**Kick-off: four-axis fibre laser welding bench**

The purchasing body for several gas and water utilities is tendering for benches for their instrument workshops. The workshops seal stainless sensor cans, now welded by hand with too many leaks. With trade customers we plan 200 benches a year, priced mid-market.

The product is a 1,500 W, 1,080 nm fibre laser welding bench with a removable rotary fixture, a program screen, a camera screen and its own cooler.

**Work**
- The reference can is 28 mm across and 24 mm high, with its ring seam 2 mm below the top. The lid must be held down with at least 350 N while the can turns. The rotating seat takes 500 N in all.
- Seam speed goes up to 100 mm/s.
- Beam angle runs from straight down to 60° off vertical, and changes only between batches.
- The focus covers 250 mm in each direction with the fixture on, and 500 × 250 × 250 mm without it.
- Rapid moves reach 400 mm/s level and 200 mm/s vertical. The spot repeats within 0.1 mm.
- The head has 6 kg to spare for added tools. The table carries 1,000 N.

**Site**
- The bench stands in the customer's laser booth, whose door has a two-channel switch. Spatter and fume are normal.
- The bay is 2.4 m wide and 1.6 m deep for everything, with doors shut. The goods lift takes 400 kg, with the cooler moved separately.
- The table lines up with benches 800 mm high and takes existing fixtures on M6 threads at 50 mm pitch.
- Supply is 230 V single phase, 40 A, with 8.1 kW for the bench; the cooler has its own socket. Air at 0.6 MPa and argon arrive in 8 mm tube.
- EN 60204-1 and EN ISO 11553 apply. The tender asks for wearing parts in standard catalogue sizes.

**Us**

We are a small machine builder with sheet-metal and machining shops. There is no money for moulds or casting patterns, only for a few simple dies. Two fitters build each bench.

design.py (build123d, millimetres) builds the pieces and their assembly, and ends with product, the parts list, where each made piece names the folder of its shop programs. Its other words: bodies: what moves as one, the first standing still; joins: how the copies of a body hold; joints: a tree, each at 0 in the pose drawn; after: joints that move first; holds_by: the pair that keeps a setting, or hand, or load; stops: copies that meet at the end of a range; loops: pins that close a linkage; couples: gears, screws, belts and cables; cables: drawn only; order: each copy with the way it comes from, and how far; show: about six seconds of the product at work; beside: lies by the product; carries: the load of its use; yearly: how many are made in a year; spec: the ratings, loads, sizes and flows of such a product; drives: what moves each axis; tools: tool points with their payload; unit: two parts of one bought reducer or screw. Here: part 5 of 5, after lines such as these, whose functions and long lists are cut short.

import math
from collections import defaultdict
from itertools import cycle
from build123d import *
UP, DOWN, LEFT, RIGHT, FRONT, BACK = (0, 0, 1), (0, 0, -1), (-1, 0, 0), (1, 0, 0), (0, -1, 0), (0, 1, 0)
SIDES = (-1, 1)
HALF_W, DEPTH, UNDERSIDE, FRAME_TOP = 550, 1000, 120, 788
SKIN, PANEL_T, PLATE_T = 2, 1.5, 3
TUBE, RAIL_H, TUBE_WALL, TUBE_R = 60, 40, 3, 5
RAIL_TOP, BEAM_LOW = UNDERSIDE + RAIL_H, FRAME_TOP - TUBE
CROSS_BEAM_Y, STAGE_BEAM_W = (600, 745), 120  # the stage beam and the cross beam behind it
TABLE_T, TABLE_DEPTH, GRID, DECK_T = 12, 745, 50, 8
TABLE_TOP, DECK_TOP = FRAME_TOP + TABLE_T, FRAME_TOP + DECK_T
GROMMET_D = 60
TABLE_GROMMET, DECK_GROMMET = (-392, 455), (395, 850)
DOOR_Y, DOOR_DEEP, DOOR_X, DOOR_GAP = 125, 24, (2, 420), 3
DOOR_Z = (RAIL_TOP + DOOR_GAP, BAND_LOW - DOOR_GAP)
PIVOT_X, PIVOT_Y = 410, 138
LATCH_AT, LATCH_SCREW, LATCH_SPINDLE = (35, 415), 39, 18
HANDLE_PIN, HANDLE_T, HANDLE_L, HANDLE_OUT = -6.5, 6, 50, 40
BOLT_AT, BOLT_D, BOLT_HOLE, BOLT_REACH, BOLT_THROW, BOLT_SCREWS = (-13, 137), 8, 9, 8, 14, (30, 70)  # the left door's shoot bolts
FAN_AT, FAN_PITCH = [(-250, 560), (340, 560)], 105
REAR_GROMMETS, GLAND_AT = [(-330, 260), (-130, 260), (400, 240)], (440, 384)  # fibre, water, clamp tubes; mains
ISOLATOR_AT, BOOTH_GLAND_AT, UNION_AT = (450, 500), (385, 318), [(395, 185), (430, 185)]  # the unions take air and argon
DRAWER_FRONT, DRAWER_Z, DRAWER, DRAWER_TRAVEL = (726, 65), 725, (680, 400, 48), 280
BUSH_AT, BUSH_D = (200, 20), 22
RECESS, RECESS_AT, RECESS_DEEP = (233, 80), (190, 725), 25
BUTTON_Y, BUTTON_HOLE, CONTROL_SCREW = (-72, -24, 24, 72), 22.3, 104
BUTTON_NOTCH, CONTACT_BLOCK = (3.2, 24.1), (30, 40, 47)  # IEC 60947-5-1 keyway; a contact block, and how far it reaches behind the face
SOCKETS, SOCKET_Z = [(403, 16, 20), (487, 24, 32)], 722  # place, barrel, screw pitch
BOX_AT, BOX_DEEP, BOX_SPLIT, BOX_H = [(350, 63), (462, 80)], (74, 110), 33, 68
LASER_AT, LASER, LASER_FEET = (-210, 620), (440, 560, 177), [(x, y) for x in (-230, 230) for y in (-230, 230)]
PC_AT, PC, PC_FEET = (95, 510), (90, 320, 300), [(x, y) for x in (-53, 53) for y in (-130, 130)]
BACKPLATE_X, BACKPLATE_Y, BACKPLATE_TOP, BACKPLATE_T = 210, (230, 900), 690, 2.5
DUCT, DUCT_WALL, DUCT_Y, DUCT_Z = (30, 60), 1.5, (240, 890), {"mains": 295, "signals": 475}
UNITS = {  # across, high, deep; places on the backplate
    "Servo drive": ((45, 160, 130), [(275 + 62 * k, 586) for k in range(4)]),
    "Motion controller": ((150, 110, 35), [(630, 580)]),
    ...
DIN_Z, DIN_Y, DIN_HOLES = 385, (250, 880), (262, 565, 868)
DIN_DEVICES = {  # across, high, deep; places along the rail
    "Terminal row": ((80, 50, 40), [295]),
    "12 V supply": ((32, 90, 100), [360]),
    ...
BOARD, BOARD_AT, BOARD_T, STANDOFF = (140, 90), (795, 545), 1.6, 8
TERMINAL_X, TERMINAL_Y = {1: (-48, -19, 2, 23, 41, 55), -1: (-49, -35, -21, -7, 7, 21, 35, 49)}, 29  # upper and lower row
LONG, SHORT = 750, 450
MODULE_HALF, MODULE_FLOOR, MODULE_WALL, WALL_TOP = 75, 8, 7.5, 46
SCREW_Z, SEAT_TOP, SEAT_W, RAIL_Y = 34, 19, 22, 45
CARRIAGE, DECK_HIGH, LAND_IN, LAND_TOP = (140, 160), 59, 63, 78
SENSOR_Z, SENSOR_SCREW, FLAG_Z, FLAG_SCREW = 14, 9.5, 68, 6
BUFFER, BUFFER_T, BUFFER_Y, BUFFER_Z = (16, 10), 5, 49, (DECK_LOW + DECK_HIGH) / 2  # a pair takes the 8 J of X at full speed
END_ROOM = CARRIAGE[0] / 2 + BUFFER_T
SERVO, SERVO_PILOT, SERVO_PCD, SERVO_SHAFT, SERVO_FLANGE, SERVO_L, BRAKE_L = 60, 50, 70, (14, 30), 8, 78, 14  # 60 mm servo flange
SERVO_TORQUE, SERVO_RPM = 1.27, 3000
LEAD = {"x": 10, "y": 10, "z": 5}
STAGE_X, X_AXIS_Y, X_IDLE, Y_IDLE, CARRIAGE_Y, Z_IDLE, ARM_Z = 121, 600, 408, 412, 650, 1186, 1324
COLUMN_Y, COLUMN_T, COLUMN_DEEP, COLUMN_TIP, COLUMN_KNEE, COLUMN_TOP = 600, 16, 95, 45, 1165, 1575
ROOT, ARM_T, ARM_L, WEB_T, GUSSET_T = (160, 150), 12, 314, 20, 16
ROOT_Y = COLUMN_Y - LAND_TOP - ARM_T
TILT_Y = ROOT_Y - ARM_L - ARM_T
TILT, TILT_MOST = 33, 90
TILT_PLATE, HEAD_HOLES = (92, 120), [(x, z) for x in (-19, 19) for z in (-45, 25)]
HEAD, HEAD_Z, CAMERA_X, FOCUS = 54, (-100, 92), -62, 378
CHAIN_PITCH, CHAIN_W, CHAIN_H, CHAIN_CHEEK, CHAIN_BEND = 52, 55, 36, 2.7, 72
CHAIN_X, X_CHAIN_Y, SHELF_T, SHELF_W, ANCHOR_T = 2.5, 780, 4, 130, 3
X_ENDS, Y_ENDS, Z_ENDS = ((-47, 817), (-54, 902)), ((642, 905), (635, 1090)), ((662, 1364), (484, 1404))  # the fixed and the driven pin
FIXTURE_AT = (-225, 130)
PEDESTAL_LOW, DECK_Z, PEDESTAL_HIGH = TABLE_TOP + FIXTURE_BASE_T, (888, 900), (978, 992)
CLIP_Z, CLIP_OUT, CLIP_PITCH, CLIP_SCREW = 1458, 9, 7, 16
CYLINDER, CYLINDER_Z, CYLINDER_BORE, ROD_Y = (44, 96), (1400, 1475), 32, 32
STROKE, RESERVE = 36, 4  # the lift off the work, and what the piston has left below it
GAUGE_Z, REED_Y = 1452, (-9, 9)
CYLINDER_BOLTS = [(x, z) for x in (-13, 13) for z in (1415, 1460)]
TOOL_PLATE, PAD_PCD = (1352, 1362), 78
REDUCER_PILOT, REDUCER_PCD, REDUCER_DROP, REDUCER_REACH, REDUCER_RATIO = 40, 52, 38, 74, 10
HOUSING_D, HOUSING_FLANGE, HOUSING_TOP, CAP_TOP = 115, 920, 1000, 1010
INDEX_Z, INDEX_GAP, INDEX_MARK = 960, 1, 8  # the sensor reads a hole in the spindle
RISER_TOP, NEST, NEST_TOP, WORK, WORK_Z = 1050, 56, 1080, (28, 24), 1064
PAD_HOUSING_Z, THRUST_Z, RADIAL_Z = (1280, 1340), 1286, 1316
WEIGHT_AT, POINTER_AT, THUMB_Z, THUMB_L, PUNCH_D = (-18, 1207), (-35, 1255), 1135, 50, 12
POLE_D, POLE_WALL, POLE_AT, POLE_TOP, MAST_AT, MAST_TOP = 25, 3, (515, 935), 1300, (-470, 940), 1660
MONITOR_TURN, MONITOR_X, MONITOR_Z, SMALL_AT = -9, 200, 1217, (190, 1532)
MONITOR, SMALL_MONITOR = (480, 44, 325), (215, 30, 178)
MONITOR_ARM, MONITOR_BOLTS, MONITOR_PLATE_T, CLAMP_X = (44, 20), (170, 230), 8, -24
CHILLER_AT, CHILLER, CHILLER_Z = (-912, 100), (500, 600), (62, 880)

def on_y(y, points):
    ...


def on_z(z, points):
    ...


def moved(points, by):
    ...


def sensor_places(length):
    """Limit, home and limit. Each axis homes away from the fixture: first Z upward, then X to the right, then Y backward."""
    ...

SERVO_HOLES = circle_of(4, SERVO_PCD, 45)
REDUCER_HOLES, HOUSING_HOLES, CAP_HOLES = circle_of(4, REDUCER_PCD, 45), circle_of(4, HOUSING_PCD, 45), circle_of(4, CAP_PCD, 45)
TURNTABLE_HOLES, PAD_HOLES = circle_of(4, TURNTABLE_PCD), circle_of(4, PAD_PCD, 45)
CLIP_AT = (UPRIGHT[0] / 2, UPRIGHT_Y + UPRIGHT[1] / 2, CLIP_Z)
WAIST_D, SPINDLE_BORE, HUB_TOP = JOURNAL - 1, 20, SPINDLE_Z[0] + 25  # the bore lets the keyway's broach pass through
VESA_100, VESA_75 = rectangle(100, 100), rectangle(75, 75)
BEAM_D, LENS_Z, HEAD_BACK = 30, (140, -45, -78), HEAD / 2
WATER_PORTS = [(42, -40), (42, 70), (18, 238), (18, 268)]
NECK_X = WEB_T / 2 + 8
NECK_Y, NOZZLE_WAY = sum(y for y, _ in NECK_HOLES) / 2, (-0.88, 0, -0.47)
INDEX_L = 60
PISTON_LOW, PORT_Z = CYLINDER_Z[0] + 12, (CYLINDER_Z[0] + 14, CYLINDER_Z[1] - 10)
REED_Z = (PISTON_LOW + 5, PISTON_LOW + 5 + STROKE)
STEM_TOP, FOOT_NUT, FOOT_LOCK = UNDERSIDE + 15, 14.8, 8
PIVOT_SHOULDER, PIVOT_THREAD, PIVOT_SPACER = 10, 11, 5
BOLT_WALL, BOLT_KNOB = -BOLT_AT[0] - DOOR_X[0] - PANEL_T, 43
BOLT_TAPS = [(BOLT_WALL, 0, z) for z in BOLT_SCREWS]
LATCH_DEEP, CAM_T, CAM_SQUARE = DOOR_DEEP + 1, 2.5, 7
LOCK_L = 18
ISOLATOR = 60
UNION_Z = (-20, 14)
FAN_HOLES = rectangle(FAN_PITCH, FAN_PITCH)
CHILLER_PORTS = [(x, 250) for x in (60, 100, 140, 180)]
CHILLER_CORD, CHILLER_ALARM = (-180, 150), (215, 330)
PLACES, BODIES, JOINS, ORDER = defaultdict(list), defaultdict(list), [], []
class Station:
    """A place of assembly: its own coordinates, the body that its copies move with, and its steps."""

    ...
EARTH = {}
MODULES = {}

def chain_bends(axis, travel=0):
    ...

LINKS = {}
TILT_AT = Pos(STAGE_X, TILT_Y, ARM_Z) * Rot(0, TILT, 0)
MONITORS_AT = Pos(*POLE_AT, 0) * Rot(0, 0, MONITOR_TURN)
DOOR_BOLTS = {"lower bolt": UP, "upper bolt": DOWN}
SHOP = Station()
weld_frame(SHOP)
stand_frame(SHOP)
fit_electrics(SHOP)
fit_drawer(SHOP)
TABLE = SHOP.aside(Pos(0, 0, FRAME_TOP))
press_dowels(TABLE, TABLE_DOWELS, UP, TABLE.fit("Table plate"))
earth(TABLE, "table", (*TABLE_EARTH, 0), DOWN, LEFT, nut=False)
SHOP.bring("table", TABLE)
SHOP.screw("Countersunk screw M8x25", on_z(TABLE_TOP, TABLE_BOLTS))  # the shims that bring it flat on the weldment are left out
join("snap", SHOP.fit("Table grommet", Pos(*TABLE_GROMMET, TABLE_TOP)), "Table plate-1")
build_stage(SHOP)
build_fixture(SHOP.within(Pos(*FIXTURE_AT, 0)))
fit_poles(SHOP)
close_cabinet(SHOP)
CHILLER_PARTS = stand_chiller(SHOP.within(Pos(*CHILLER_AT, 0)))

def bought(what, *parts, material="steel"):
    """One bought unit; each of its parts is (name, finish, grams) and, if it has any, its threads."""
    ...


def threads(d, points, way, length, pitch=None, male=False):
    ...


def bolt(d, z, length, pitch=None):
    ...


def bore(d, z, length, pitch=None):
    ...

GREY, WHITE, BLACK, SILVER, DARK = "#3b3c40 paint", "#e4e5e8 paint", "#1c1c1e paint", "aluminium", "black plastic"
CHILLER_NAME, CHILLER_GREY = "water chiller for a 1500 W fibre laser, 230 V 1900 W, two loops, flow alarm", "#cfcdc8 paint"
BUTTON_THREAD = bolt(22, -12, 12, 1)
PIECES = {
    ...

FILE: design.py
    **bought(f"urethane buffer {BUFFER[0]} x {BUFFER[1]}, 90 Shore A, self-adhesive", ("Buffer", "black rubber", 2), material="rubber"),
    **bought("slot photo sensor 24 V NPN", ("Slot sensor", DARK, 6), material="PBT-GF30"),
    **bought("cable chain 25 x 44, pitch 52, with end brackets and tie combs", ("Inner link", DARK, 25), ("Outer link", DARK, 26), ("Chain pin", "#ecd020 plastic", 1),
             ("Chain anchor", DARK, 20), ("Chain bracket", DARK, 20), material="PA6-GF30"),
    **bought("twin clip for 6 mm tube", ("Tube clip", DARK, 3), material="PA6"),
    **bought(f"slotted wiring duct {DUCT[0]} x {DUCT[1]}", ("Wiring duct", "#9a9ca0 plastic", 230), material="PVC"),
    **bought("fibre laser welding head, QBH, 100 mm collimator, 300 mm focus, with coaxial camera 12 V",
             ("Head body", SILVER, 1150, threads(6, on_y(HEAD_BACK, HEAD_HOLES), FRONT, 13)), ("Head manifold", BLACK, 130), ("Collimator", SILVER, 300),
             ("Fibre plug", "stainless steel", 250), ("Air knife", SILVER, 130), ("Head lens", "clear", 6), ("Beam splitter", "clear", 4), ("Drawer knob", "blackened steel", 15),
             ("Camera lens", BLACK, 130), ("Camera", "#b8202e paint", 140), ("Camera plug", "chrome", 20), material="aluminium"),
    **bought("gooseneck shield gas nozzle, 600 mm", ("Gooseneck", "stainless steel", 210), ("Gas nozzle", SILVER, 60), ("Nozzle tip", "brass", 20)),
    **bought("right-angle planetary reducer, 60 frame, 10:1, with a clamp hub",
             ("Reducer case", "#9a9ca0 paint", 1300, threads(5, on_z(0, REDUCER_HOLES), DOWN, 12) + threads(5, on_y(REDUCER_REACH, moved(SERVO_HOLES, (0, -REDUCER_DROP))), FRONT, 12)),
             ("Reducer output", "steel", 220), ("Reducer input", "steel", 180)),
    **bought(f"inductive sensor M8 x 1 x {INDEX_L}, 24 V, range 2 mm", ("Index sensor", "chrome", 20, bolt(8, 0, INDEX_L, 1))),
    **bought("thin nut M8 x 1", ("Sensor nut", "chrome", 3, bore(8, 0, 4, 1))),
    **bought(f"guided air cylinder, bore {CYLINDER_BORE}, stroke {STROKE + RESERVE}, with flow controls, gauge and reed switches",
             ("Cylinder body", SILVER, 720, threads(6, on_y(CYLINDER[1] / 2, CYLINDER_BOLTS), FRONT, 16)),
             ("Cylinder slide", "stainless steel", 420, threads(4, on_z(TOOL_PLATE[0], PAD_HOLES), UP, 10)), ("Flow control", DARK, 10), ("Gauge", "chrome", 45), ("Reed switch", DARK, 1), material="aluminium"),
    **bought(f"knurled thumb screw M6 x {THUMB_L}", ("Thumb screw", "stainless steel", 33, bolt(6, -THUMB_L, THUMB_L)), material="stainless steel"),
    "Workpiece": {"bought": "sensor can with its lid", "prop": True, "finish": "blackened steel", "material": "stainless steel", "grams": 40},
    **bought("levelling foot M16, 100 mm pad", ("Foot pad", DARK, 260), ("Foot stem", "zinc steel", 190, bolt(16, 48, STEM_TOP - 48))),
    **bought("swivel castor, 75 mm urethane wheel", ("Castor fork", "#55585c paint", 420), ("Castor wheel", "#bdb472 plastic", 130)),
    **bought(f"shoulder screw ISO 7379 8 x {PIVOT_SHOULDER}, M6", ("Pivot screw", "blackened steel", 11, bolt(6, -PIVOT_THREAD, PIVOT_THREAD))),
    **bought("nylon spacer 8.2 x 16 x 3", ("Door washer", "white plastic", 1), material="PA6"),
    **bought("nylon spacer 8.2 x 13 x 5", ("Pivot spacer", "white plastic", 1), material="PA6"),
    **bought("magnetic door catch, 40 N", ("Door catch", DARK, 25), material="ABS"),
    **bought("flush quarter-turn door latch with detents and a key-locked pop-out handle", ("Latch body", "#8e9094 paint", 120, threads(4, [(0, s * LATCH_SCREW, 0) for s in SIDES], DOWN, 5)),
             ("Latch spindle", "chrome", 30, bore(5, LATCH_DEEP - 9, 11)), ("Latch handle", "#8e9094 paint", 30), material="zinc"),
    **bought(f"shoot bolt {BOLT_D} mm with a detent at each end", ("Bolt case", "zinc steel", 50, threads(4, BOLT_TAPS, LEFT, 5)), ("Bolt pin", "zinc steel", 35)),
    **bought("latch tongue 45 mm", ("Latch tongue", "zinc steel", 20)),
    **bought("cam lock barrel M19 x 1, 16 across flats", ("Lock barrel", "blackened steel", 40, bolt(19, -LOCK_L, LOCK_L, 1) + bore(5, -LOCK_L - 2, 11))),
    **bought("thin nut M19 x 1", ("Lock nut", "zinc steel", 6, bore(19, 0, 4, 1))),
    **bought("cranked lock cam 48 mm", ("Lock cam", "zinc steel", 25)),
    **bought("ball-bearing drawer slide 45 x 400 with hold-in detent", ("Slide channel", "zinc steel", 260), ("Slide runner", "zinc steel", 140)),
    **bought("snap-in flush pull 118 x 39", ("Drawer pull", "chrome", 25), material="ABS"),
    **bought("USB keyboard", ("Keyboard", DARK, 480), material="ABS"),
    **bought("emergency stop button 22 mm, two NC contacts", ("Stop button", "red plastic", 45, BUTTON_THREAD), ("Stop button contacts", DARK, 25), material="PA6"),
    **bought("key switch 22 mm, two NO contacts", ("Key switch", "#2f6b5c plastic", 50, BUTTON_THREAD), ("Switch key", "chrome", 6), ("Key switch contacts", DARK, 25), material="PA6"),
    **bought("push button 22 mm, red, two NC contacts", ("Off button", "red plastic", 30, BUTTON_THREAD), ("Off button contacts", DARK, 25), material="PA6"),
    **bought("push button 22 mm, green, two NO contacts", ("On button", "#17a34a plastic", 30, BUTTON_THREAD), ("On button contacts", DARK, 25), material="PA6"),
    **bought("ring nut M22 x 1", ("Button nut", DARK, 3, bore(22, 0, 5, 1)), material="PA6"),
    **bought("self-adhesive legend holder 30 x 19", ("Legend holder", DARK, 1), material="ABS"),
    **bought("self-adhesive hook", ("Pendant hook", "#c4c5c8 plastic", 3), material="ABS"),
    **bought("flanged panel socket GX16", ("Pedal socket", "chrome", 18), material="zinc"),
    **bought("flanged panel socket WS24", ("Pendant socket", "blackened steel", 40), material="zinc"),
    **bought("emergency stop station, two NC contacts", ("Stop box base", DARK, 60), ("Stop box lid", "#f09010 plastic", 60), ("Stop box button", "red plastic", 45),
             ("Stop box screw head", "zinc steel", 0.4), material="ABS"),
    **bought("cycle start station, NO contact", ("Start box base", DARK, 80), ("Start box lid", "#dcdcde plastic", 80), ("Start box button", "#2fb58a plastic", 40),
             ("Start box screw head", "zinc steel", 0.4), material="ABS"),
    **{name: part for place, t in (("Table", TABLE_T), ("Deck", DECK_T), ("Panel", PANEL_T)) for name, part in bought(
        f"cable grommet for a {GROMMET_D} mm hole in {t} mm", (f"{place} grommet", "black rubber", 14), material="rubber").items()},
    **bought("cable grommet for a 22 mm hole", ("Drawer bush", "black rubber", 2), material="rubber"),
    **bought("ribbed tube plug 25 mm", ("Pole plug", DARK, 3), material="LDPE"),
    **bought("cable gland M25 x 1.5", ("Mains gland", DARK, 22, bolt(25, -10, 10, 1.5)), material="PA6"),
    **bought("gland nut M25 x 1.5", ("Gland nut", DARK, 4, bore(25, 0, 6, 1.5)), material="PA6"),
    **bought("cable gland M16 x 1.5", ("Booth gland", DARK, 8, bolt(16, -10, 10, 1.5)), material="PA6"),
    **bought("gland nut M16 x 1.5", ("Booth gland nut", DARK, 2, bore(16, 0, 5, 1.5)), material="PA6"),
    **bought("rotary isolator 230 V 40 A, two poles, padlockable, for a 22 mm hole", ("Isolator", DARK, 170, bolt(22, 0, 12, 1)),
             ("Isolator handle", "red plastic", 40, bore(22, 0, 12, 1)), material="PA6 V0"),
    **bought("push-in bulkhead union for 8 mm tube, M16 x 1", ("Bulkhead union", "chrome", 30, bolt(16, UNION_Z[0], -UNION_Z[0], 1)), material="brass"),
    **bought("thin nut M16 x 1", ("Union nut", "chrome", 5, bore(16, 0, 4, 1)), material="brass"),
    **bought("fan 120 x 25, 24 V 4 W, with filter", ("Fan", DARK, 170, threads(4, on_z(0, FAN_HOLES), UP, 10)), material="PBT-GF30"),
    **bought("fibre laser source 1500 W, 1080 nm, 230 V, 19-inch, water-cooled", ("Laser source", "#c9cacc paint", 40000)),
    **bought("industrial PC 230 V 150 W", ("PC", "#2a2b2e paint", 5000)),
    **bought("AC servo drive 400 W 230 V, 2.8 A rated, 8.4 A peak, with two-channel safe torque off", ("Servo drive", "#2a2b2e plastic", 900), material="PC-ABS V0"),
    **bought("four-axis motion and laser controller 24 V", ("Motion controller", "#3a5f8a paint", 600)),
    **bought("mains filter 250 V 40 A", ("Mains filter", "zinc steel", 700)),
    **bought("air filter regulator G1/4, 0.5 MPa", ("Air regulator", "#8e9094 paint", 220), material="aluminium"),
    **bought("3/2 soft-start exhaust solenoid valve 24 V 2 W, vents without current, with a spool switch", ("Dump valve", SILVER, 300), material="aluminium"),
    **bought("5/2 solenoid valve 24 V 2 W, spring return", ("Clamp valve", SILVER, 150), material="aluminium"),
    **bought("2/2 solenoid valve 24 V 5 W", ("Gas valve", "brass", 180), material="brass"),
    **bought("DIN rail 35 x 7.5", ("DIN rail", "zinc steel", 210)),
    **bought("DIN rail terminal row with earth terminals and 3 A fuse terminals", ("Terminal row", "#9a9ca0 plastic", 160), material="PA6 V0"),
    **bought("DIN rail power supply 230 V to 12 V 4.5 A", ("12 V supply", "#8e9094 plastic", 300), material="PC V0"),
    **bought("DIN rail power supply 230 V to 24 V 10 A", ("24 V supply", SILVER, 950), material="aluminium"),
    **bought("two-channel safety relay 24 V, eight NO and one NC contact, monitored manual reset", ("Safety relay", "yellow plastic", 200), material="PC V0"),
    **bought("contactor 25 A, 24 V coil, with a mirror contact", ("Contactor", "#d8d8d4 plastic", 380), material="PA6 V0"),
    **bought("miniature circuit breaker 230 V", ("Breaker", "#d8d8d4 plastic", 110), material="PA6 V0"),
    **bought("main breaker C40 with 30 mA residual-current trip (RCBO), 230 V 40 A", ("Main switch", "#d8d8d4 plastic", 320), material="PA6 V0"),
    **bought("21-inch monitor 230 V 25 W, VESA 100", ("Monitor", DARK, 1600, threads(4, on_y(0, VESA_100), FRONT, 9)), ("Screen", "#24262a plastic", 1300), material="ABS"),
    **bought("8-inch camera monitor 12 V 8 W, VESA 75", ("Camera monitor", DARK, 380, threads(4, on_y(0, VESA_75), FRONT, 9)), ("Camera screen", "#24262a plastic", 220), material="ABS"),
    **bought(CHILLER_NAME, ("Chiller case", CHILLER_GREY, 24000), ("Chiller grille", CHILLER_GREY, 2400), ("Chiller fascia", BLACK, 800), ("Chiller bezel", "white plastic", 90),
             ("Chiller keypad", "#3c3e48 plastic", 200), ("Chiller display", "#5a1218 plastic", 10), ("Chiller latch", "chrome", 30), ("Chiller castor", DARK, 200),
             ("Condenser", "#202022 paint", 8000), ("Compressor", BLACK, 16000), ("Water tank", "black rubber", 6000), ("Water pump", "#202022 paint", 7000), ("Chiller fan", BLACK, 3500),
             ("Chiller screw head", "zinc steel", 0.4)),
}


def module_axis(axis, way):
    """The slide and its screw, with their couple, drive and stops."""
    module = MODULES[axis]
    station, on = module["station"], module["station"].body
    along = station.way(RIGHT)
    sense = round(Vector(along).dot(Vector(way)))
    ends = [sense * end for end in module["range"]]
    force = round(0.88 * SERVO_TORQUE * 2000 * math.pi / LEAD[axis], -2)
    return {
        "joints": [{"name": axis, "type": "slide", "on": on, "moves": f"{axis} carriage", "at": station.point((END_ROOM - module["range"][0], 0, LAND_TOP)), "axis": way, "range": sorted(ends)},
                   {"name": f"{axis} screw", "type": "hinge", "on": on, "moves": f"{axis} screw", "at": station.point((0, 0, SCREW_Z)), "axis": along}],
        "couples": [{"follows": f"{axis} screw", "drive": axis, "ratio": -sense * 360 / LEAD[axis], "between": [module["screw"], module["nut"]], "unit": True}],
        "drives": [{"joint": axis, "by": module["motor"][:2], "rated": force, "peak": 3 * force, "speed": SERVO_RPM / 60 * LEAD[axis], "brake": axis == "z"}],
        "stops": [{"joint": axis, "at": end, "between": [module["carriage"], buffer]} for end, buffer in zip(ends, module["buffers"])],
    }


def chain_joints(axis):
    """A hinge at each pin; the last pin closes the loop on the carriage. The links bend one way, and have 2 degrees of play the other."""
    bodies, pins, way = LINKS[axis]
    hinges = [{"name": link, "type": "hinge", "on": on, "moves": link, "at": pin, "axis": way, "range": [round(-2 - bend, 1), round(CHAIN_BEND - bend, 1)], "limp": True}
              for on, link, pin, bend in zip(bodies, bodies[1:], pins, chain_bends(axis))]
    return hinges, {"between": bodies[-2:], "at": pins[-1], "axis": way}


CHAIN_JOINTS = [chain_joints(axis) for axis in "xyz"]
STAGE = [module_axis(axis, way) for axis, way in zip("xyz", (RIGHT, BACK, UP))]
TILT_RANGE, DOOR_OPEN = [s * TILT_MOST - TILT for s in SIDES], 91

# Cables and hoses
# Each ends in a keyed plug or a terminal that isn't drawn, and neither are the ties at hoops and chain ends

JACKET, WIRING, TUBING, GREEN_YELLOW = "black rubber", "grey plastic", "blue plastic", "#9ab820 plastic"
HOSE_BEND = 5  # diameters, for the head's water hoses


def lead(d, finish, *way, bend=4):
    """A cable along corners, rounded to so many diameters; a body's name among them takes the corners that follow."""
    corners, body = [], "frame"
    for item in way:
        if isinstance(item, str):
            body = item
        else:
            corners.append((body, Vector(item)))
    runs = [b - a for (_, a), (_, b) in zip(corners, corners[1:])]
    rooms = [run.length / 2 if 0 < k < len(runs) - 1 else run.length - 1 for k, run in enumerate(runs)]
    points = [(*corners[0], runs[0])]
    for (last, _), (body, corner), a, b, *room in zip(corners, corners[1:], runs, runs[1:], rooms, rooms[1:]):
        turn = math.radians(a.get_angle(b))
        cut = min(d * max(bend * math.tan(turn / 2), 2), *room) if turn > 0.001 else 0
        before = last if "link" in last + body else body
        for on, point, run in ((before, corner - a.normalized() * cut, a), (body, corner + b.normalized() * cut, b)):
            if (point - points[-1][1]).length > 0.9:
                points.append((on, point, run))
    points.append((*corners[-1], runs[-1]))
    return {"d": d, "finish": finish, "through": [[body, [round(v, 2) for v in point], [round(v, 4) for v in run.normalized()]] for body, point, run in points]}


def strand(spine, x, y):
    """The corners of a cable that keeps its place in a bundle, which starts upward."""
    points, offset, way = [Vector(p) for p in spine if not isinstance(p, str)], Vector(x, y), []
    runs = [(b - a).normalized() for a, b in zip(points, points[1:])]
    turns = iter(zip(runs[:1] + runs, runs + runs[-1:]))
    for item in spine:
        if not isinstance(item, str):
            a, b = next(turns)
            mitre = (a + b).normalized()
            item = tuple(Vector(item) + offset - a * offset.dot(mitre) / a.dot(mitre))
            offset -= mitre * 2 * offset.dot(mitre)
        way.append(item)
    return way


def plug(name, k=0, row=1, shift=0, lift=0):
    """A plug or terminal on the front of what the backplate carries, in its upper or lower row."""
    if name == "IO board":
        return (BACKPLATE_X + STANDOFF - BACKPLATE_T + BOARD_T + 12, BOARD_AT[0] + TERMINAL_X[row][k], BOARD_AT[1] + row * TERMINAL_Y)
    if name in UNITS:
        (_, high, deep), places = UNITS[name]
        return (BACKPLATE_X + deep + 8, places[k][0] + shift, places[k][1] + row * 0.275 * high + lift)
    (_, high, deep), places = DIN_DEVICES[name]
    return (BACKPLATE_X + 0.7 * deep, places[k] + shift, DIN_Z + row * 0.42 * high)


def out(start, x):
    return [start, (x, *start[1:])]


def jumper(d, a, b, x, finish=WIRING):
    return lead(d, finish, *out(a, x), *out(b, x)[::-1])


DUCT_LANES = {duct: cycle([(BACKPLATE_X + x, z + s * 5) for x in range(10, 52, 8) for s in SIDES]) for duct, z in DUCT_Z.items()}
DECK_LANES = cycle([(x, BEAM_LOW - drop) for drop in (24, 31, 38) for x in range(-14, 15, 7)])
TABLE_LANES = cycle([(x, BEAM_LOW - drop) for drop in (10, 17) for x in (0, 7, -14, -7, 14)])


def ducted(start, lane):
    """From a plug into its lane of a duct."""
    front = max(start[0] + 25, BACKPLATE_X + 125)
    return [*out(start, front), (front, start[1], lane[1]), (lane[0], start[1], lane[1])]


def patch(d, a, b, duct="signals"):
    lane = next(DUCT_LANES[duct])
    return lead(d, WIRING, *ducted(a, lane), *ducted(b, lane)[::-1])


def rise(start, spine, x, y):
    """From a plug up through the deck's grommet with the bundle; from the cabinet's front half, by way of the hoop under the cross beam."""
    way = strand(spine, x, y)
    if start[1] > CROSS_BEAM_Y[0]:
        return [*out(start, way[0][0]), (*way[0][:2], start[2]), *way[1:]]
    lane, high = next(DECK_LANES)
    lane += DECK_GROMMET[0]
    return [*out(start, lane), (lane, start[1], high), (lane, CROSS_BEAM_Y[0] + TUBE, high), (*way[0][:2], high), *way[1:]]


def cross(start, spine, x, y):
    """From a plug through the hoops under the cross beams to the table's grommet."""
    way, (shift, high) = strand(spine, x, y), next(TABLE_LANES)
    lane, back = DECK_GROMMET[0] + shift, CROSS_BEAM_Y[1] + shift
    return [*out(start, lane), (lane, start[1], high), (lane, back, high), (way[0][0], back, high), (*way[0][:2], high), *way[1:]]


def through_chain(axis):
    bodies, pins, _ = LINKS[axis]
    return [item for pair in zip(bodies[1:], pins) for item in pair]


def motor_plug(axis, encoder):
    flange = MODULES[axis]["flange"]
    z = -SERVO_L - BRAKE_L * (axis == "z") - 16 if encoder else -60
    return [flange.point((SERVO / 2 + (8 if encoder else 10) + stub, 0, z)) for stub in (32, 0)]


def sensor_run(axis, length):
    """The places under the three sensors of a module, from its idle end."""
    return [MODULES[axis]["station"].point((x, -MODULE_HALF - 7, SENSOR_Z - 8)) for x in sensor_places(length)]


def on_head(*points):
    return ["head", *[Station(TILT_AT).point((x, y - ARM_T - HEAD_BACK, z)) for x, y, z in points]]


def behind(start, duct, x, y, z=None):
    """From a plug along a duct and round the backplate's end to the back of the laser or the PC."""
    lane, high = next(DUCT_LANES[duct])
    drop = [(x, 945, z)] if z else []
    return [*ducted(start, (lane, high)), (lane, 945, high), (x, 945, high), *drop, (x, y, z or high)]


def rear_way(k, dx, dz, reach=70):
    """In through a grommet of the rear panel."""
    x, z = REAR_GROMMETS[k]
    return [(x + dx, DEPTH + reach, z + dz), (x + dx, DEPTH - 30, z + dz)]


RIGHT_X, RIGHT_Y = DECK_GROMMET
ARCH = 852
SENSORS = {axis: sensor_run(axis, length) for axis, length in zip("xyz", (LONG, SHORT, SHORT))}
TO_LEFT = [(*TABLE_GROMMET, BEAM_LOW), (*TABLE_GROMMET, TABLE_TOP + SCREW_Z)]
TO_FIXTURE = [*TO_LEFT, (FIXTURE_AT[0] - 15, TABLE_GROMMET[1], TABLE_TOP + SCREW_Z), (FIXTURE_AT[0] - 15, 360, TABLE_TOP + SCREW_Z)]
TO_RIGHT = [(RIGHT_X, RIGHT_Y, BEAM_LOW), (RIGHT_X, RIGHT_Y, ARCH)]
TO_X = [*TO_RIGHT, (RIGHT_X, X_CHAIN_Y, ARCH), (260, X_CHAIN_Y, ARCH), (120, X_CHAIN_Y, X_ENDS[0][1]), *through_chain("x")]
TO_Y = [*TO_X[:-1], (CHAIN_X, X_CHAIN_Y, Y_ENDS[0][1]), *through_chain("y"), (CHAIN_X, 745, Y_ENDS[1][1]), (CHAIN_X, 745, 1170)]
TO_Z = [*TO_Y, (CHAIN_X, Z_ENDS[0][0], 1270), *through_chain("z"), (CHAIN_X, Z_ENDS[1][0], 1316), (CHAIN_X, 410, 1316)]
LANE = [-18 + 7.2 * k for k in range(6)]
LASER_BACK, PC_BACK = LASER_AT[1] + LASER[1] / 2, PC_AT[1] + PC[1] / 2
CHILLER_BACK = [(CHILLER_AT[0] + x, CHILLER_AT[1] + CHILLER[1] + 20, z) for x, z in CHILLER_PORTS]
BUTTON_BACK = [(HALF_W - RECESS_DEEP - CONTACT_BLOCK[2] + 10, RECESS_AT[0] + y, RECESS_AT[1] - CONTACT_BLOCK[1] / 2) for y in BUTTON_Y]
MONITORS = Station(MONITORS_AT)
MONITOR_BACK = -MONITOR_ARM[0] / 2 - MONITOR_PLATE_T


DRIVE_PLUGS = {"mains": (-1, 0, -10), "motor": (-1, 7, 12), "steps": (1, -9, -14), "torque off": (1, 0, -2), "encoder": (1, -3, 13)}  # row, shift, lift
MOTOR_LEADS = list(enumerate(("motor", "encoder")))


def drive(axis, socket):
    return plug("Servo drive", "xyzr".index(axis), *DRIVE_PLUGS[socket])


def stop_relay(row, shift):
    return plug("Safety relay", 0, row, shift)


def guard_relay(row, shift):
    return plug("Safety relay", 1, row, shift)


def from_chiller(k, dx, dz):
    x, y, z = CHILLER_BACK[k]
    return [(x, y, z), (x, DEPTH + 90 + 15 * (3 - k), z), *rear_way(1, dx, dz, 90 + 15 * (3 - k))]


def head_water(k, x, y):
    """One length of hose from the chiller, through the hoops under the rear beam."""
    way = from_chiller(k, 8 * (2 * k - 5), 12)
    top, back, high = strand(TO_Z, x, y), DEPTH - 40, BEAM_LOW - 12 - 8 * k
    return [*way[:-1], (way[-1][0], back, way[-1][2]), (way[-1][0], back, high), (top[0][0], back, high), (*top[0][:2], high), *top[1:]]


def to_monitors(x, y, *end):
    """Up from the right grommet and in a loop to the monitors' lower edge."""
    return [*strand(TO_RIGHT, x, y)[:1], (RIGHT_X + x, RIGHT_Y + y, 828), (470, 855 + x, 812), (540, 855 + x, 845), (645, 865 + x, 912 + x), (672 + x / 2, 872, 1000), *end]


def up_right(start, x, y):
    return rise(start, TO_RIGHT, x, y)[:-1]


def from_pc(x, y, z):
    return [(PC_AT[0], PC_BACK, z), (PC_AT[0], 950, z), (RIGHT_X + x, 950, z), (RIGHT_X + x, RIGHT_Y + y, z)]


def small_monitor_end(x):
    low = SMALL_AT[1] - SMALL_MONITOR[2] / 2
    return [MONITORS.point(p) for p in ((160, MONITOR_BACK - 12, 1040), (125, MONITOR_BACK - 12, 1070), (115, 35, 1150), (115, 35, 1330), (115, MONITOR_BACK - 12, 1375),
                                        (x, MONITOR_BACK - 20, low - 35), (x, MONITOR_BACK - 20, low))]


def monitor_end(x):
    return [MONITORS.point((x, MONITOR_BACK - 12, MONITOR_Z - 0.35 * MONITOR[2] - drop)) for drop in (50, 0)]


def box_end(k, x):
    (at_x, at_y), low = BOX_AT[k], TABLE_TOP + 3
    return [(RIGHT_X + x, RIGHT_Y - 16, 825), (480 + 10 * k, 740, low), (480 + 10 * k, 330, low), (at_x, 220, low), (at_x, at_y + BOX_DEEP[k] / 2 + 30, TABLE_TOP + 16), (at_x, at_y + BOX_DEEP[k] / 2 - 3, TABLE_TOP + 16)]


def bond(name, *way, body="frame"):
    """An earth wire from a door, a panel or the table to its own stud in the floor."""
    return lead(4, GREEN_YELLOW, body, *EARTH[name], *way, "frame", *EARTH[f"floor for {name}"][::-1])

def clamp_tube(k, *hang):
    port = (FIXTURE_AT[0] + CYLINDER[0] / 2 + 10, FIXTURE_AT[1] - ROD_Y + 24, PORT_Z[k])
    clip = moved([(CLIP_OUT + FIXTURE_AT[0], FIXTURE_AT[1] + y, (k - 0.5) * CLIP_PITCH) for y in (-45, -8, 8, 40)], CLIP_AT)
    valve = plug("Clamp valve", 0, 1, 0, 8 * k - 4)
    outside, inside = rear_way(2, 8 * k - 4, 14, 50)
    return lead(6, JACKET, port, (port[0], port[1] + 25, port[2]), *clip, *hang, (-235, 1050, 560 + 10 * k), (outside[0], 1050 + 30, 330), outside, inside,
                (inside[0], valve[1], valve[2]), valve, bend=14)


POLES = (-5, 5)  # live and neutral, side by side

# Supply rails:
#   230 V 40 A, of which the bench takes 35, by a 3 x 6 mm2 90 C cord to the isolator, and on 10 mm2 cores through the C40 main breaker and the filter to the busbar:
#     C25 and 3 x 4 mm2 to the laser source (22 A); C16 and 2.5 mm2 through the contactor and from servo drive to servo drive (4 x 2.8 A, 8.4 A peak each);
#     C6 and 0.75 mm2 to the 24 V and 12 V supplies; C6 and 0.75 mm2 to the PC and its monitor. The chiller has its own cord (9 A).
#   The cord's earth has its own stud in the frame; the terminal row, table, doors and panels each have a wire to another.
#   24 V 10 A from its supply by the fuses of the terminal row: motion controller 0.5 A, safety relays, contactor coil and dump valve 0.8 A, IO board 2 A.
#   12 V 4.5 A from its supply: the camera's monitor and, through it, the camera, 0.9 A.
# Drives: servo drives 1 to 4 run the X, Y, Z and R motors, each by a 4 x 0.75 power cable, whose fourth core earths the motor and its module, and a shielded encoder cable,
#   and take their steps from the motion controller. Y's pass through the X chain, Z's through the X and Y chains.
# IO board: outputs for the Z brake (0.3 A), the clamp valve, the shield gas valve and the air knife valve, and 24 V for the two fans;
#   inputs for the three sensors of each module, the R index, the clamp's reed switches, the start box and the pedal.
# Safety relay 1, stop: the stop button and the stop box lie in series in both channels, with the key switch and Off. Its contacts drop the contactor, both channels
#   of relay 2 and the dump valve, which vents the clamp: the fork then rests with 25 N and lifts by hand. On resets it through the contactor's mirror contact and the valve's switch.
# Safety relay 2, guard: both channels pass through the door switch of the laser booth, and On resets it through the drives' torque-off monitors. Two contacts open both
#   torque-off channels of every drive, two both channels of the laser's interlock, one the Z brake, which closes without current, and one the clamp valve,
#   whose spring then keeps the fork up while the can is changed. The drives keep their supply and position, and the NC contact tells the controller.
# The chiller's flow alarm goes to the laser's own input.
CABLES = [
    # The fibre, from the head over the mast's saddle to the laser source; no bend is under 100 in radius, and none behind the cabinet under 200.
    # It slides in the saddle, and the stage draws its slack from a bight that hangs behind the cabinet
    lead(10, "#e3c41c plastic", *on_head((0, 0, 306), (0, 0, 359)), (369, 227, 1664), "z carriage", (360, 378, 1611), (306, 525, 1585), (239, 678, 1474), "y carriage", (144, 806, 1394),
         (-40, 880, 1480), "frame", (-230, MAST_AT[1], 1620), (MAST_AT[0] + 70, MAST_AT[1], MAST_TOP + 9), (MAST_AT[0] - 70, MAST_AT[1], MAST_TOP + 9), (-610, 940, 1608), (-676, 940, 1465), (-684, 940, 1285),
         (-617, 940, 1082), (-568, 945, 970), (-558, 1030, 760), (-950, 1200, 470), (-780, 1230, -30), *rear_way(0, 0, 0, 230)[:1],
         (REAR_GROMMETS[0][0], LASER_BACK + 25, REAR_GROMMETS[0][1]), bend=40),

    # Mains
    lead(16, JACKET, (0, DEPTH + 110, 8), (GLAND_AT[0], DEPTH + 110, 8), (GLAND_AT[0], DEPTH + 110, GLAND_AT[1]), (GLAND_AT[0], 880, GLAND_AT[1]),
         (ISOLATOR_AT[0], 880, ISOLATOR_AT[1] - 15), (ISOLATOR_AT[0], DEPTH - ISOLATOR, ISOLATOR_AT[1] - 15)),
    *[lead(6.5, WIRING, *[(ISOLATOR_AT[0] - s, y, ISOLATOR_AT[1] + 15) for y in (DEPTH - ISOLATOR, plug("Main switch", 0, 1, s)[1])],
           *out(plug("Main switch", 0, 1, s), ISOLATOR_AT[0] - s)[::-1]) for s in POLES],
    lead(9, JACKET, *[(CHILLER_AT[0] + CHILLER_CORD[0], y, z) for y, z in ((CHILLER_BACK[0][1], CHILLER_CORD[1]), (DEPTH - 180, CHILLER_CORD[1]), (DEPTH - 150, 5), (DEPTH + 260, 5))]),
    *[jumper(6.5, plug("Main switch", 0, -1, s), plug("Mains filter", 0, 1, s), 300) for s in POLES],
    *[jumper(6.5, plug("Mains filter", 0, -1, s - 20), plug("Breaker", 3, 1, s), 320) for s in POLES],
    lead(12, JACKET, *out(plug("Breaker", 3, -1), 362), (362, 960, 325), (-40, 960, 325), (-40, LASER_BACK, 325)),
    patch(8, plug("Breaker", 2, -1), plug("Contactor", 0, -1, 12), "mains"),
    patch(8, plug("Contactor", 0, 1, 2), drive("r", "mains"), "mains"),
    *[jumper(8, drive(a, "mains"), drive(b, "mains"), 374) for a, b in zip("rzy", "zyx")],
    patch(5, plug("Breaker", 1, -1, -3), plug("24 V supply", 0, -1), "mains"),
    patch(5, plug("Breaker", 1, -1, 3), plug("12 V supply", 0, -1), "mains"),
    lead(6, JACKET, *behind(plug("Breaker", 0, -1, -4), "mains", PC_AT[0], PC_BACK)),

    # Earth wires; those of the doors and side panels have slack to open them
    lead(5, GREEN_YELLOW, (GLAND_AT[0] + 9, DEPTH - 15, GLAND_AT[1]), (470, 900, GLAND_AT[1] - 20), (470, 810, 260), *EARTH["floor for mains"][::-1]),
    lead(5, GREEN_YELLOW, *out(plug("Terminal row", 0, -1, -10), 370), (370, 210, 230), *EARTH["floor for terminals"][::-1]),
    bond("table", (360, 690, 720), (400, 715, 690), (495, 720, 620), (495, 720, 220)),
    bond("rear", (230, 965, 220), (230, 925, 200)),
    bond("left door", (-320, 175, 235), (-290, 215, 260), (-280, 230, 200), body="left door"),
    bond("right door", (320, 175, 235), (340, 240, 280), (350, 295, 220), body="right door"),
    *[bond(f"{name} panel", (s * 520, 520, 330), (s * 500, 420, 330), (s * 495, 405, 200)) for s, name in zip(SIDES, ("left", "right"))],

    # 24 V and signals in the cabinet
    patch(5, plug("24 V supply"), plug("Terminal row", 0, 1, 30)),
    patch(4, plug("Terminal row", 0, 1, 15), stop_relay(1, -18)),
    patch(4, plug("Terminal row", 0, 1, 0), plug("Motion controller", 0, -1, -10)),
    patch(5, plug("Terminal row", 0, 1, -15), plug("IO board", 0, -1)),
    patch(5, stop_relay(1, 18), plug("Contactor", 0, 1, -15)),  # coil and mirror contact
    jumper(5, stop_relay(-1, -18), plug("Dump valve", 0, -1, 8), 345),  # coil and spool switch
    jumper(5, stop_relay(-1, 4), guard_relay(-1, -18), 335),  # supply and both channels
    patch(5, guard_relay(1, -18), drive("r", "torque off")),
    *[jumper(5, drive(a, "torque off"), drive(b, "torque off"), 366) for a, b in zip("rzy", "zyx")],
    lead(5, WIRING, *behind(guard_relay(1, 18), "signals", -70, LASER_BACK, 320)),  # the interlock
    patch(4, plug("IO board", 1, -1), guard_relay(1, 4)),  # the brake's current
    patch(4, plug("IO board", 2, -1), guard_relay(1, 11)),  # the clamp valve's current
    jumper(4, guard_relay(-1, -10), plug("Clamp valve", 0, -1, 0, -5), 352),
    patch(4, guard_relay(1, -3), plug("Motion controller", 0, -1, -3)),
    lead(5, JACKET, (0, DEPTH + 135, 3), *[(BOOTH_GLAND_AT[0], y, z) for y, z in ((DEPTH + 135, 3), (DEPTH + 135, BOOTH_GLAND_AT[1]), (900, BOOTH_GLAND_AT[1]))],
         *out(guard_relay(-1, 18), BOOTH_GLAND_AT[0])[::-1]),  # to the booth's door switch
    lead(4, JACKET, *[(CHILLER_AT[0] + CHILLER_ALARM[0], y, CHILLER_ALARM[1]) for y in (CHILLER_BACK[0][1], DEPTH + 70)], *rear_way(1, 0, -18)[:1],
         (REAR_GROMMETS[1][0], LASER_BACK, REAR_GROMMETS[1][1] - 18)),  # flow alarm
    *[patch(5, plug("Motion controller", 0, -1, 7 * k - 40), drive(axis, "steps")) for k, axis in enumerate("xyzr")],
    jumper(8, plug("Motion controller", 0, 1, 30), plug("IO board", 0, 1), 290),
    lead(6, WIRING, *behind(plug("Motion controller", 0, -1, 30), "signals", -10, LASER_BACK, 310)),
    lead(5, WIRING, *behind(plug("Motion controller", 0, -1, 38), "signals", PC_AT[0] + 20, PC_BACK, 400)),
    *[patch(4, plug("IO board", 3 + k, -1), plug("Gas valve", k, -1, 0, -4)) for k in (0, 1)],
    *[lead(5, WIRING, *out(plug("IO board", 5, -1), 280), (280, 940, 480), (x + 45, 940, 480), (x + 45, 940, z - 45), (x + 45, DEPTH - 25, z - 45)) for x, z in FAN_AT],
    *[lead(4, WIRING, start, (*start[:2], 675 + 4 * k), (start[0], 330 - 6 * k, 675 + 4 * k), (start[0], 330 - 6 * k, 630), (470, 330 - 6 * k, 590), *out(end, 470)[::-1])
      for k, (start, end) in enumerate(zip(BUTTON_BACK + BUTTON_BACK[-1:], [*[stop_relay(1, 6 * n - 10) for n in range(4)], guard_relay(1, -10)]))],
    *[lead(5, WIRING, (HALF_W - 16, y, SOCKET_Z), (505, y, SOCKET_Z), (505, y, 640), *out(end, 480)[::-1])
      for (y, _, _), end in zip(SOCKETS, (plug("IO board", 6, -1), plug("Motion controller", 0, 1, -30)))],
    lead(4, JACKET, "drawer", *[(BUSH_AT[0], y, DRAWER_Z - DRAWER[2] / 2 + z) for y, z in ((237.5, 10), (300, BUSH_AT[1]), (440, BUSH_AT[1]))], "frame", (140, 560, 690), (120, 520, 560), (PC_AT[0], 280, 560), (PC_AT[0], 280, 450),
         (PC_AT[0], PC_AT[1] - PC[1] / 2, 450), bend=10),

    # To the X motor and the fixture
    *[lead(7 - k, JACKET, *cross(drive("x", socket), TO_LEFT, -5, 14 - 8 * k), *motor_plug("x", k)) for k, socket in MOTOR_LEADS],
    lead(4, JACKET, *cross(plug("IO board", 1), TO_LEFT, -5, -2), (-485, 520, 806), (-485, *SENSORS["x"][2][1:]), SENSORS["x"][2]),
    *[lead(7 - k, JACKET, *cross(drive("r", socket), TO_FIXTURE, 5, 8 * k - 4), (FIXTURE_AT[0], 345, 930 - 8 * k), *motor_plug("r", k)) for k, socket in MOTOR_LEADS],
    lead(4, JACKET, *cross(plug("IO board", 4), TO_FIXTURE, 5, -14), *moved([(-30, 215, INDEX_Z), (0, 130, INDEX_Z), (0, WAIST_D / 2 + INDEX_GAP + INDEX_L, INDEX_Z)], (*FIXTURE_AT, 0))),
    *[lead(4, JACKET, *cross(plug("IO board", 5), TO_FIXTURE, 5 - 10 * k, 14 - 25 * k), (-250 - 5 * k, 360, 945), (-250 - 5 * k, 388, 970), (-250 - 5 * k, 388, 1015), (-255 - 5 * k, 290, 1030), (-275, 288 + 5 * k, 1380), (-305, 285, z + 8),
           *moved([(-CYLINDER[0] / 2 - stub, y, z + 8) for stub in (30, 1)], (*FIXTURE_AT, 0))) for k, (y, z) in enumerate(zip(REED_Y, REED_Z))],

    # Through the chains to Y and Z
    *[lead(7 - k, JACKET, *rise(drive("y", socket), TO_X, LANE[0], 8 * k - 4), (-20, X_CHAIN_Y + 18, 902 + 8 * k), (20 - 10 * k, 850, 912), (20 - 10 * k, motor_plug("y", k)[0][1], 912), motor_plug("y", k)[1]) for k, socket in MOTOR_LEADS],
    lead(4, JACKET, *rise(plug("IO board", 2), TO_X, LANE[1], 4), (-20, X_CHAIN_Y + 11, 900), (5, 825, 895), (35, 850, 872), (203, 850, 872), SENSORS["y"][2]),
    *[lead(7 - k, JACKET, *rise(drive("z", socket), TO_Y, LANE[2], 8 * k - 4), (115 + 12 * k, 720, 1260), (115 + 6 * k, 645 + 10 * k, 1560), *motor_plug("z", k)) for k, socket in MOTOR_LEADS],
    lead(4, JACKET, *rise(guard_relay(-1, 6), TO_Y, LANE[1], -4), (100, 720, 1260), (100, 650, 1560), (STAGE_X - 10, 635, 1733), (STAGE_X - 10, COLUMN_Y - SCREW_Z + SERVO / 2, 1733)),  # brake
    lead(4, JACKET, *rise(plug("IO board", 3), TO_Y, LANE[3], -4), (90, 735, 1190), (110, 680, 1070), (160, 583, 1100), (203, 594, 1160), SENSORS["z"][0]),
    *[lead(4, JACKET, MODULES[axis]["station"].body, *pair) for axis, run in SENSORS.items() for pair in zip(run, run[1:])],

    # To the head: camera, shield gas, air knife and cooling water; bows behind the head give the hoses slack for the whole tilt
    lead(4, JACKET, *small_monitor_end(SMALL_AT[0] + 55)[::-1], *to_monitors(8, 16)[::-1], (RIGHT_X + 8, RIGHT_Y + 40, 670), (RIGHT_X + LANE[3], RIGHT_Y - 20, 670), *strand(TO_Z, LANE[3], 4),
         (50, 300, 1420), *on_head((-25, 60, 170), (-20, 35, 245), (CAMERA_X, 0, 240), (CAMERA_X, 0, 192)), bend=6),
    lead(6, JACKET, *rise(plug("Gas valve", 0), TO_Z, LANE[4], 4), (30, 385, 1398), (STAGE_X + NECK_X + 4, 400, 1398), (STAGE_X + NECK_X, 385, 1351), (STAGE_X + NECK_X, ROOT_Y + NECK_Y + 16, 1351)),
    lead(6, JACKET, *rise(plug("Gas valve", 1), TO_Z, LANE[4], -4), (0, 370, 1450), (50, 270, 1270), *on_head((30, 70, -75), (84, 22, -80), (74, 0, -101), (56, 0, -119))),
    lead(6, JACKET, *head_water(2, LANE[5], 4), (-10, 270, 1440), *on_head((20, 75, 85), (74, 25, 60), (74, 0, WATER_PORTS[0][1]), (WATER_PORTS[0][0], 0, WATER_PORTS[0][1])), bend=HOSE_BEND),
    lead(6, JACKET, *on_head((WATER_PORTS[1][0], 0, WATER_PORTS[1][1]), (80, 0, WATER_PORTS[1][1]), (46, 0, WATER_PORTS[2][1]), (WATER_PORTS[2][0], 0, WATER_PORTS[2][1])), bend=HOSE_BEND),
    lead(6, JACKET, *head_water(3, LANE[5], -4), (-20, 360, 1490), *on_head((10, 60, 130), (50, 20, 200), (50, 0, WATER_PORTS[3][1]), (WATER_PORTS[3][0], 0, WATER_PORTS[3][1])), bend=HOSE_BEND),

    # The laser's water, the air and the argon
    *[lead(12, TUBING, *from_chiller(k, 28 * k - 14, -10)[:-1], (REAR_GROMMETS[1][0] + 28 * k - 14, LASER_BACK + 15, REAR_GROMMETS[1][1] - 10)) for k in (0, 1)],
    *[lead(8, TUBING, (0, y, 4), (x, y, 4), (x, y, z), (x, DEPTH + PANEL_T + UNION_Z[1], z)) for (x, z), y in zip(UNION_AT, (DEPTH + 70, DEPTH + 85))],
    *[lead(8, TUBING, (x, DEPTH + PANEL_T + UNION_Z[0], z), (x, 900, z), *out(end, x)[::-1])
      for (x, z), end in zip(UNION_AT, (plug("Air regulator", 0, -1), plug("Gas valve", 0, -1, 0, 4)))],
    jumper(6, plug("Air regulator", 0, 1, 6), plug("Dump valve", 0, 1, -6), 290, TUBING),
    jumper(6, plug("Dump valve", 0, 1, 6), plug("Clamp valve", 0, -1, 0, 4), 290, TUBING),
    jumper(6, plug("Air regulator", 0, 1, -6), plug("Gas valve", 1, -1, 0, 4), 310, TUBING),
    clamp_tube(1, (-150, 410, 1418), (-195, 612, 1314), (-250, 780, 1210), (-265, 960, 1080), (-262, 1040, 985)),
    clamp_tube(0, (-165, 426, 1361), (-205, 600, 1285), (-285, 900, 1132), (-275, 1040, 980)),

    # Monitors and button boxes
    lead(6, JACKET, *up_right(plug("Breaker", 0, -1, 4), -8, 16), *to_monitors(-8, 16, *monitor_end(150)), bend=10),
    lead(6, JACKET, *from_pc(0, 16, 440), *to_monitors(0, 16, *monitor_end(162)), bend=10),
    lead(4, JACKET, *up_right(plug("12 V supply"), 15, 14), *to_monitors(15, 14, *small_monitor_end(SMALL_AT[0] - 65)), bend=6),
    lead(5, JACKET, *up_right(stop_relay(-1, -8), 0, -16), *box_end(0, 0)),
    lead(5, JACKET, *out(plug("IO board", 7, -1), RIGHT_X + 8), (RIGHT_X + 8, RIGHT_Y - 16, 640), *box_end(1, 8)),
]

WELD_TILT = 60  # the beam then passes 3 mm under the turning press plate
SEAM = (FIXTURE_AT[0] + WORK[0] / 2, FIXTURE_AT[1], WORK_Z + WORK[1] - 2)
AT_SEAM = {"x": round(SEAM[0] + FOCUS * math.sin(math.radians(WELD_TILT)) - STAGE_X), "y": SEAM[1] - (TILT_Y - ARM_T - HEAD_BACK),
           "z": round(SEAM[2] + FOCUS * math.cos(math.radians(WELD_TILT)) - ARM_Z)}
PARKED, LOADING = {"x": 0, "y": 0, "z": 0}, {"x": 165, "y": 100, "z": 110}


def glide(start, end, seconds, steps):
    moves = []
    for k in range(1, steps + 1):
        share = (1 - math.cos(math.pi * k / steps)) / 2
        pose = {joint: round(start[joint] + (end[joint] - start[joint]) * share, 1) for joint in end}
        for axis in "xyz":
            links = list(zip(LINKS[axis][0][1:], chain_bends(axis, pose[axis]), chain_bends(axis)))
            pose.update({link: round(bend - drawn, 2) for link, bend, drawn in links[1:-1]})
        moves.append({"move": pose, "seconds": round(seconds / steps, 2), "steady": True})
    return moves


SHOW = [
    *glide({**PARKED, "clamp": 0}, {**LOADING, "clamp": STROKE}, 1.2, 8),
    {"move": {"clamp": 0, "tilt": WELD_TILT - TILT}, "seconds": 0.6},
    *glide(LOADING, AT_SEAM, 1.2, 8),
    {"move": {"r": 360, "pad": 360}, "seconds": 2.2, "steady": True},
    *glide({**AT_SEAM, "tilt": WELD_TILT - TILT}, {**PARKED, "tilt": 0}, 0.8, 4),
]

product = {
    "name": "Four-axis fibre laser welding workstation",
    "yearly": 200,
    "pieces": PIECES,
    "bodies": dict(BODIES),
    "joins": JOINS,
    "joints": [
        # The slides run from buffer to buffer; X's left pair stands on the stop blocks, short of the fixture.
        *[joint for axis in STAGE for joint in axis["joints"]],
        *[hinge for hinges, _ in CHAIN_JOINTS for hinge in hinges],
        {"name": "tilt", "type": "hinge", "on": "z carriage", "moves": "head", "at": [STAGE_X, TILT_Y, ARM_Z], "axis": BACK, "range": TILT_RANGE,
         "holds_by": ["Tilt plate-1", "Arm end-1"], "after": {"x": 150}},  # the head swings fully once it is clear of the fixture
        {"name": "r", "type": "hinge", "on": "frame", "moves": "spindle", "at": [*FIXTURE_AT, HOUSING_TOP], "axis": UP},
        {"name": "r rotor", "type": "hinge", "on": "frame", "moves": "r rotor", "at": [FIXTURE_AT[0], FIXTURE_AT[1] + REDUCER_REACH, DECK_Z[0] - REDUCER_DROP], "axis": BACK},
        {"name": "clamp", "type": "slide", "on": "frame", "moves": "clamp", "at": [*FIXTURE_AT, CYLINDER_Z[0]], "axis": UP, "range": [0, STROKE]},
        {"name": "pad", "type": "hinge", "on": "clamp", "moves": "pad", "at": [*FIXTURE_AT, RADIAL_Z], "axis": UP},
        {"name": "drawer", "type": "slide", "on": "frame", "moves": "drawer", "at": [0, 0, DRAWER_Z], "axis": FRONT, "range": [0, DRAWER_TRAVEL]},
        {"name": "right door", "type": "hinge", "on": "frame", "moves": "right door", "at": [PIVOT_X, PIVOT_Y, RAIL_TOP], "axis": UP, "range": [0, DOOR_OPEN], "after": {"handle": HANDLE_OUT, "latch": 90}},
        {"name": "latch", "type": "hinge", "on": "right door", "moves": "latch", "at": [LATCH_AT[0], DOOR_Y, LATCH_AT[1] + LATCH_SPINDLE], "axis": BACK, "range": [0, 90],
         "holds_by": ["Latch spindle-1", "Latch body-1"], "after": {"handle": HANDLE_OUT}},
        {"name": "handle", "type": "hinge", "on": "latch", "moves": "handle", "at": [LATCH_AT[0], DOOR_Y + HANDLE_PIN, LATCH_AT[1] + LATCH_SPINDLE], "axis": LEFT,
         "range": [0, HANDLE_OUT], "holds_by": ["Latch handle-1", "Latch spindle-1"]},
        {"name": "left door", "type": "hinge", "on": "frame", "moves": "left door", "at": [-PIVOT_X, PIVOT_Y, RAIL_TOP], "axis": DOWN, "range": [0, DOOR_OPEN],
         "after": {"handle": HANDLE_OUT, "latch": 90, "right door": 60, **dict.fromkeys(DOOR_BOLTS, BOLT_THROW)}},
        *[{"name": name, "type": "slide", "on": "left door", "moves": name, "at": [*BOLT_AT, DOOR_Z[k] + way[2] * BOLT_KNOB], "axis": way, "range": [0, BOLT_THROW],
           "holds_by": [f"Bolt pin-{k + 1}", f"Bolt case-{k + 1}"]} for k, (name, way) in enumerate(DOOR_BOLTS.items())],
    ],
    "loops": [loop for _, loop in CHAIN_JOINTS],
    "couples": [
        *[couple for axis in STAGE for couple in axis["couples"]],
        {"follows": "r rotor", "drive": "r", "ratio": REDUCER_RATIO, "between": ["Reducer input-1", "Reducer output-1"], "unit": True},
    ],
    "stops": [
        *[stop for axis in STAGE for stop in axis["stops"]],
        *[{"joint": "tilt", "at": end, "between": [screw, "Arm end-1"]} for end, screw in zip(TILT_RANGE, ("Tilt screw M8x25-1", "Tilt screw M8x25-2"))],
        {"joint": "clamp", "at": 0, "between": ["Press fork-1", "Workpiece-1"]},
        {"joint": "clamp", "at": STROKE, "between": ["Cylinder slide-1", "Cylinder body-1"]},
        {"joint": "drawer", "at": 0, "between": ["Drawer front-1", "Front band-1"]},
        {"joint": "drawer", "at": DRAWER_TRAVEL, "between": ["Slide runner-1", "Slide channel-1"]},
        *[{"joint": "latch", "at": end, "between": ["Latch spindle-1", "Latch body-1"]} for end in (0, 90)],
        *[{"joint": "handle", "at": end, "between": ["Latch handle-1", "Latch spindle-1"]} for end in (0, HANDLE_OUT)],
        *[{"joint": name, "at": end, "between": [f"Bolt pin-{k}", f"Bolt case-{k}"]} for k, name in enumerate(DOOR_BOLTS, 1) for end in (0, BOLT_THROW)],
        *[{"joint": f"{side.lower()} door", "at": end, "between": [f"{side} door-1", stop]}
          for side, cheek in (("Left", "Leg cheek-1"), ("Right", "Leg cheek-2")) for end, stop in ((0, "Door catch-1"), (DOOR_OPEN, cheek))],
    ],
    "drives": [
        *[drive for axis in STAGE for drive in axis["drives"]],
        {"joint": "r", "by": MODULES["r"]["motor"][:2], "rated": 11, "peak": 33, "speed": 6 * SERVO_RPM / REDUCER_RATIO},
        {"joint": "clamp", "by": ["Cylinder body-1", "Cylinder slide-1"], "rated": 320, "peak": 400, "speed": 100},  # at 0.5 MPa, lifting and pressing
    ],
    "tools": [{"on": "Head body-1", "at": Station(TILT_AT).point((0, -ARM_T - HEAD_BACK, -FOCUS)), "payload_kg": 6}],  # with arm and head, 15 kg on the Z carriage
    "carries": [{"on": ["Nest-1"], "newtons": 500}, {"on": ["Table plate-1"], "newtons": 1000}],
    "cables": CABLES,
    "order": ORDER,
    "beside": CHILLER_PARTS,
    "show": SHOW,
    "spec": {"grams": 320000, "volts": 230, "watts": 8100},
}
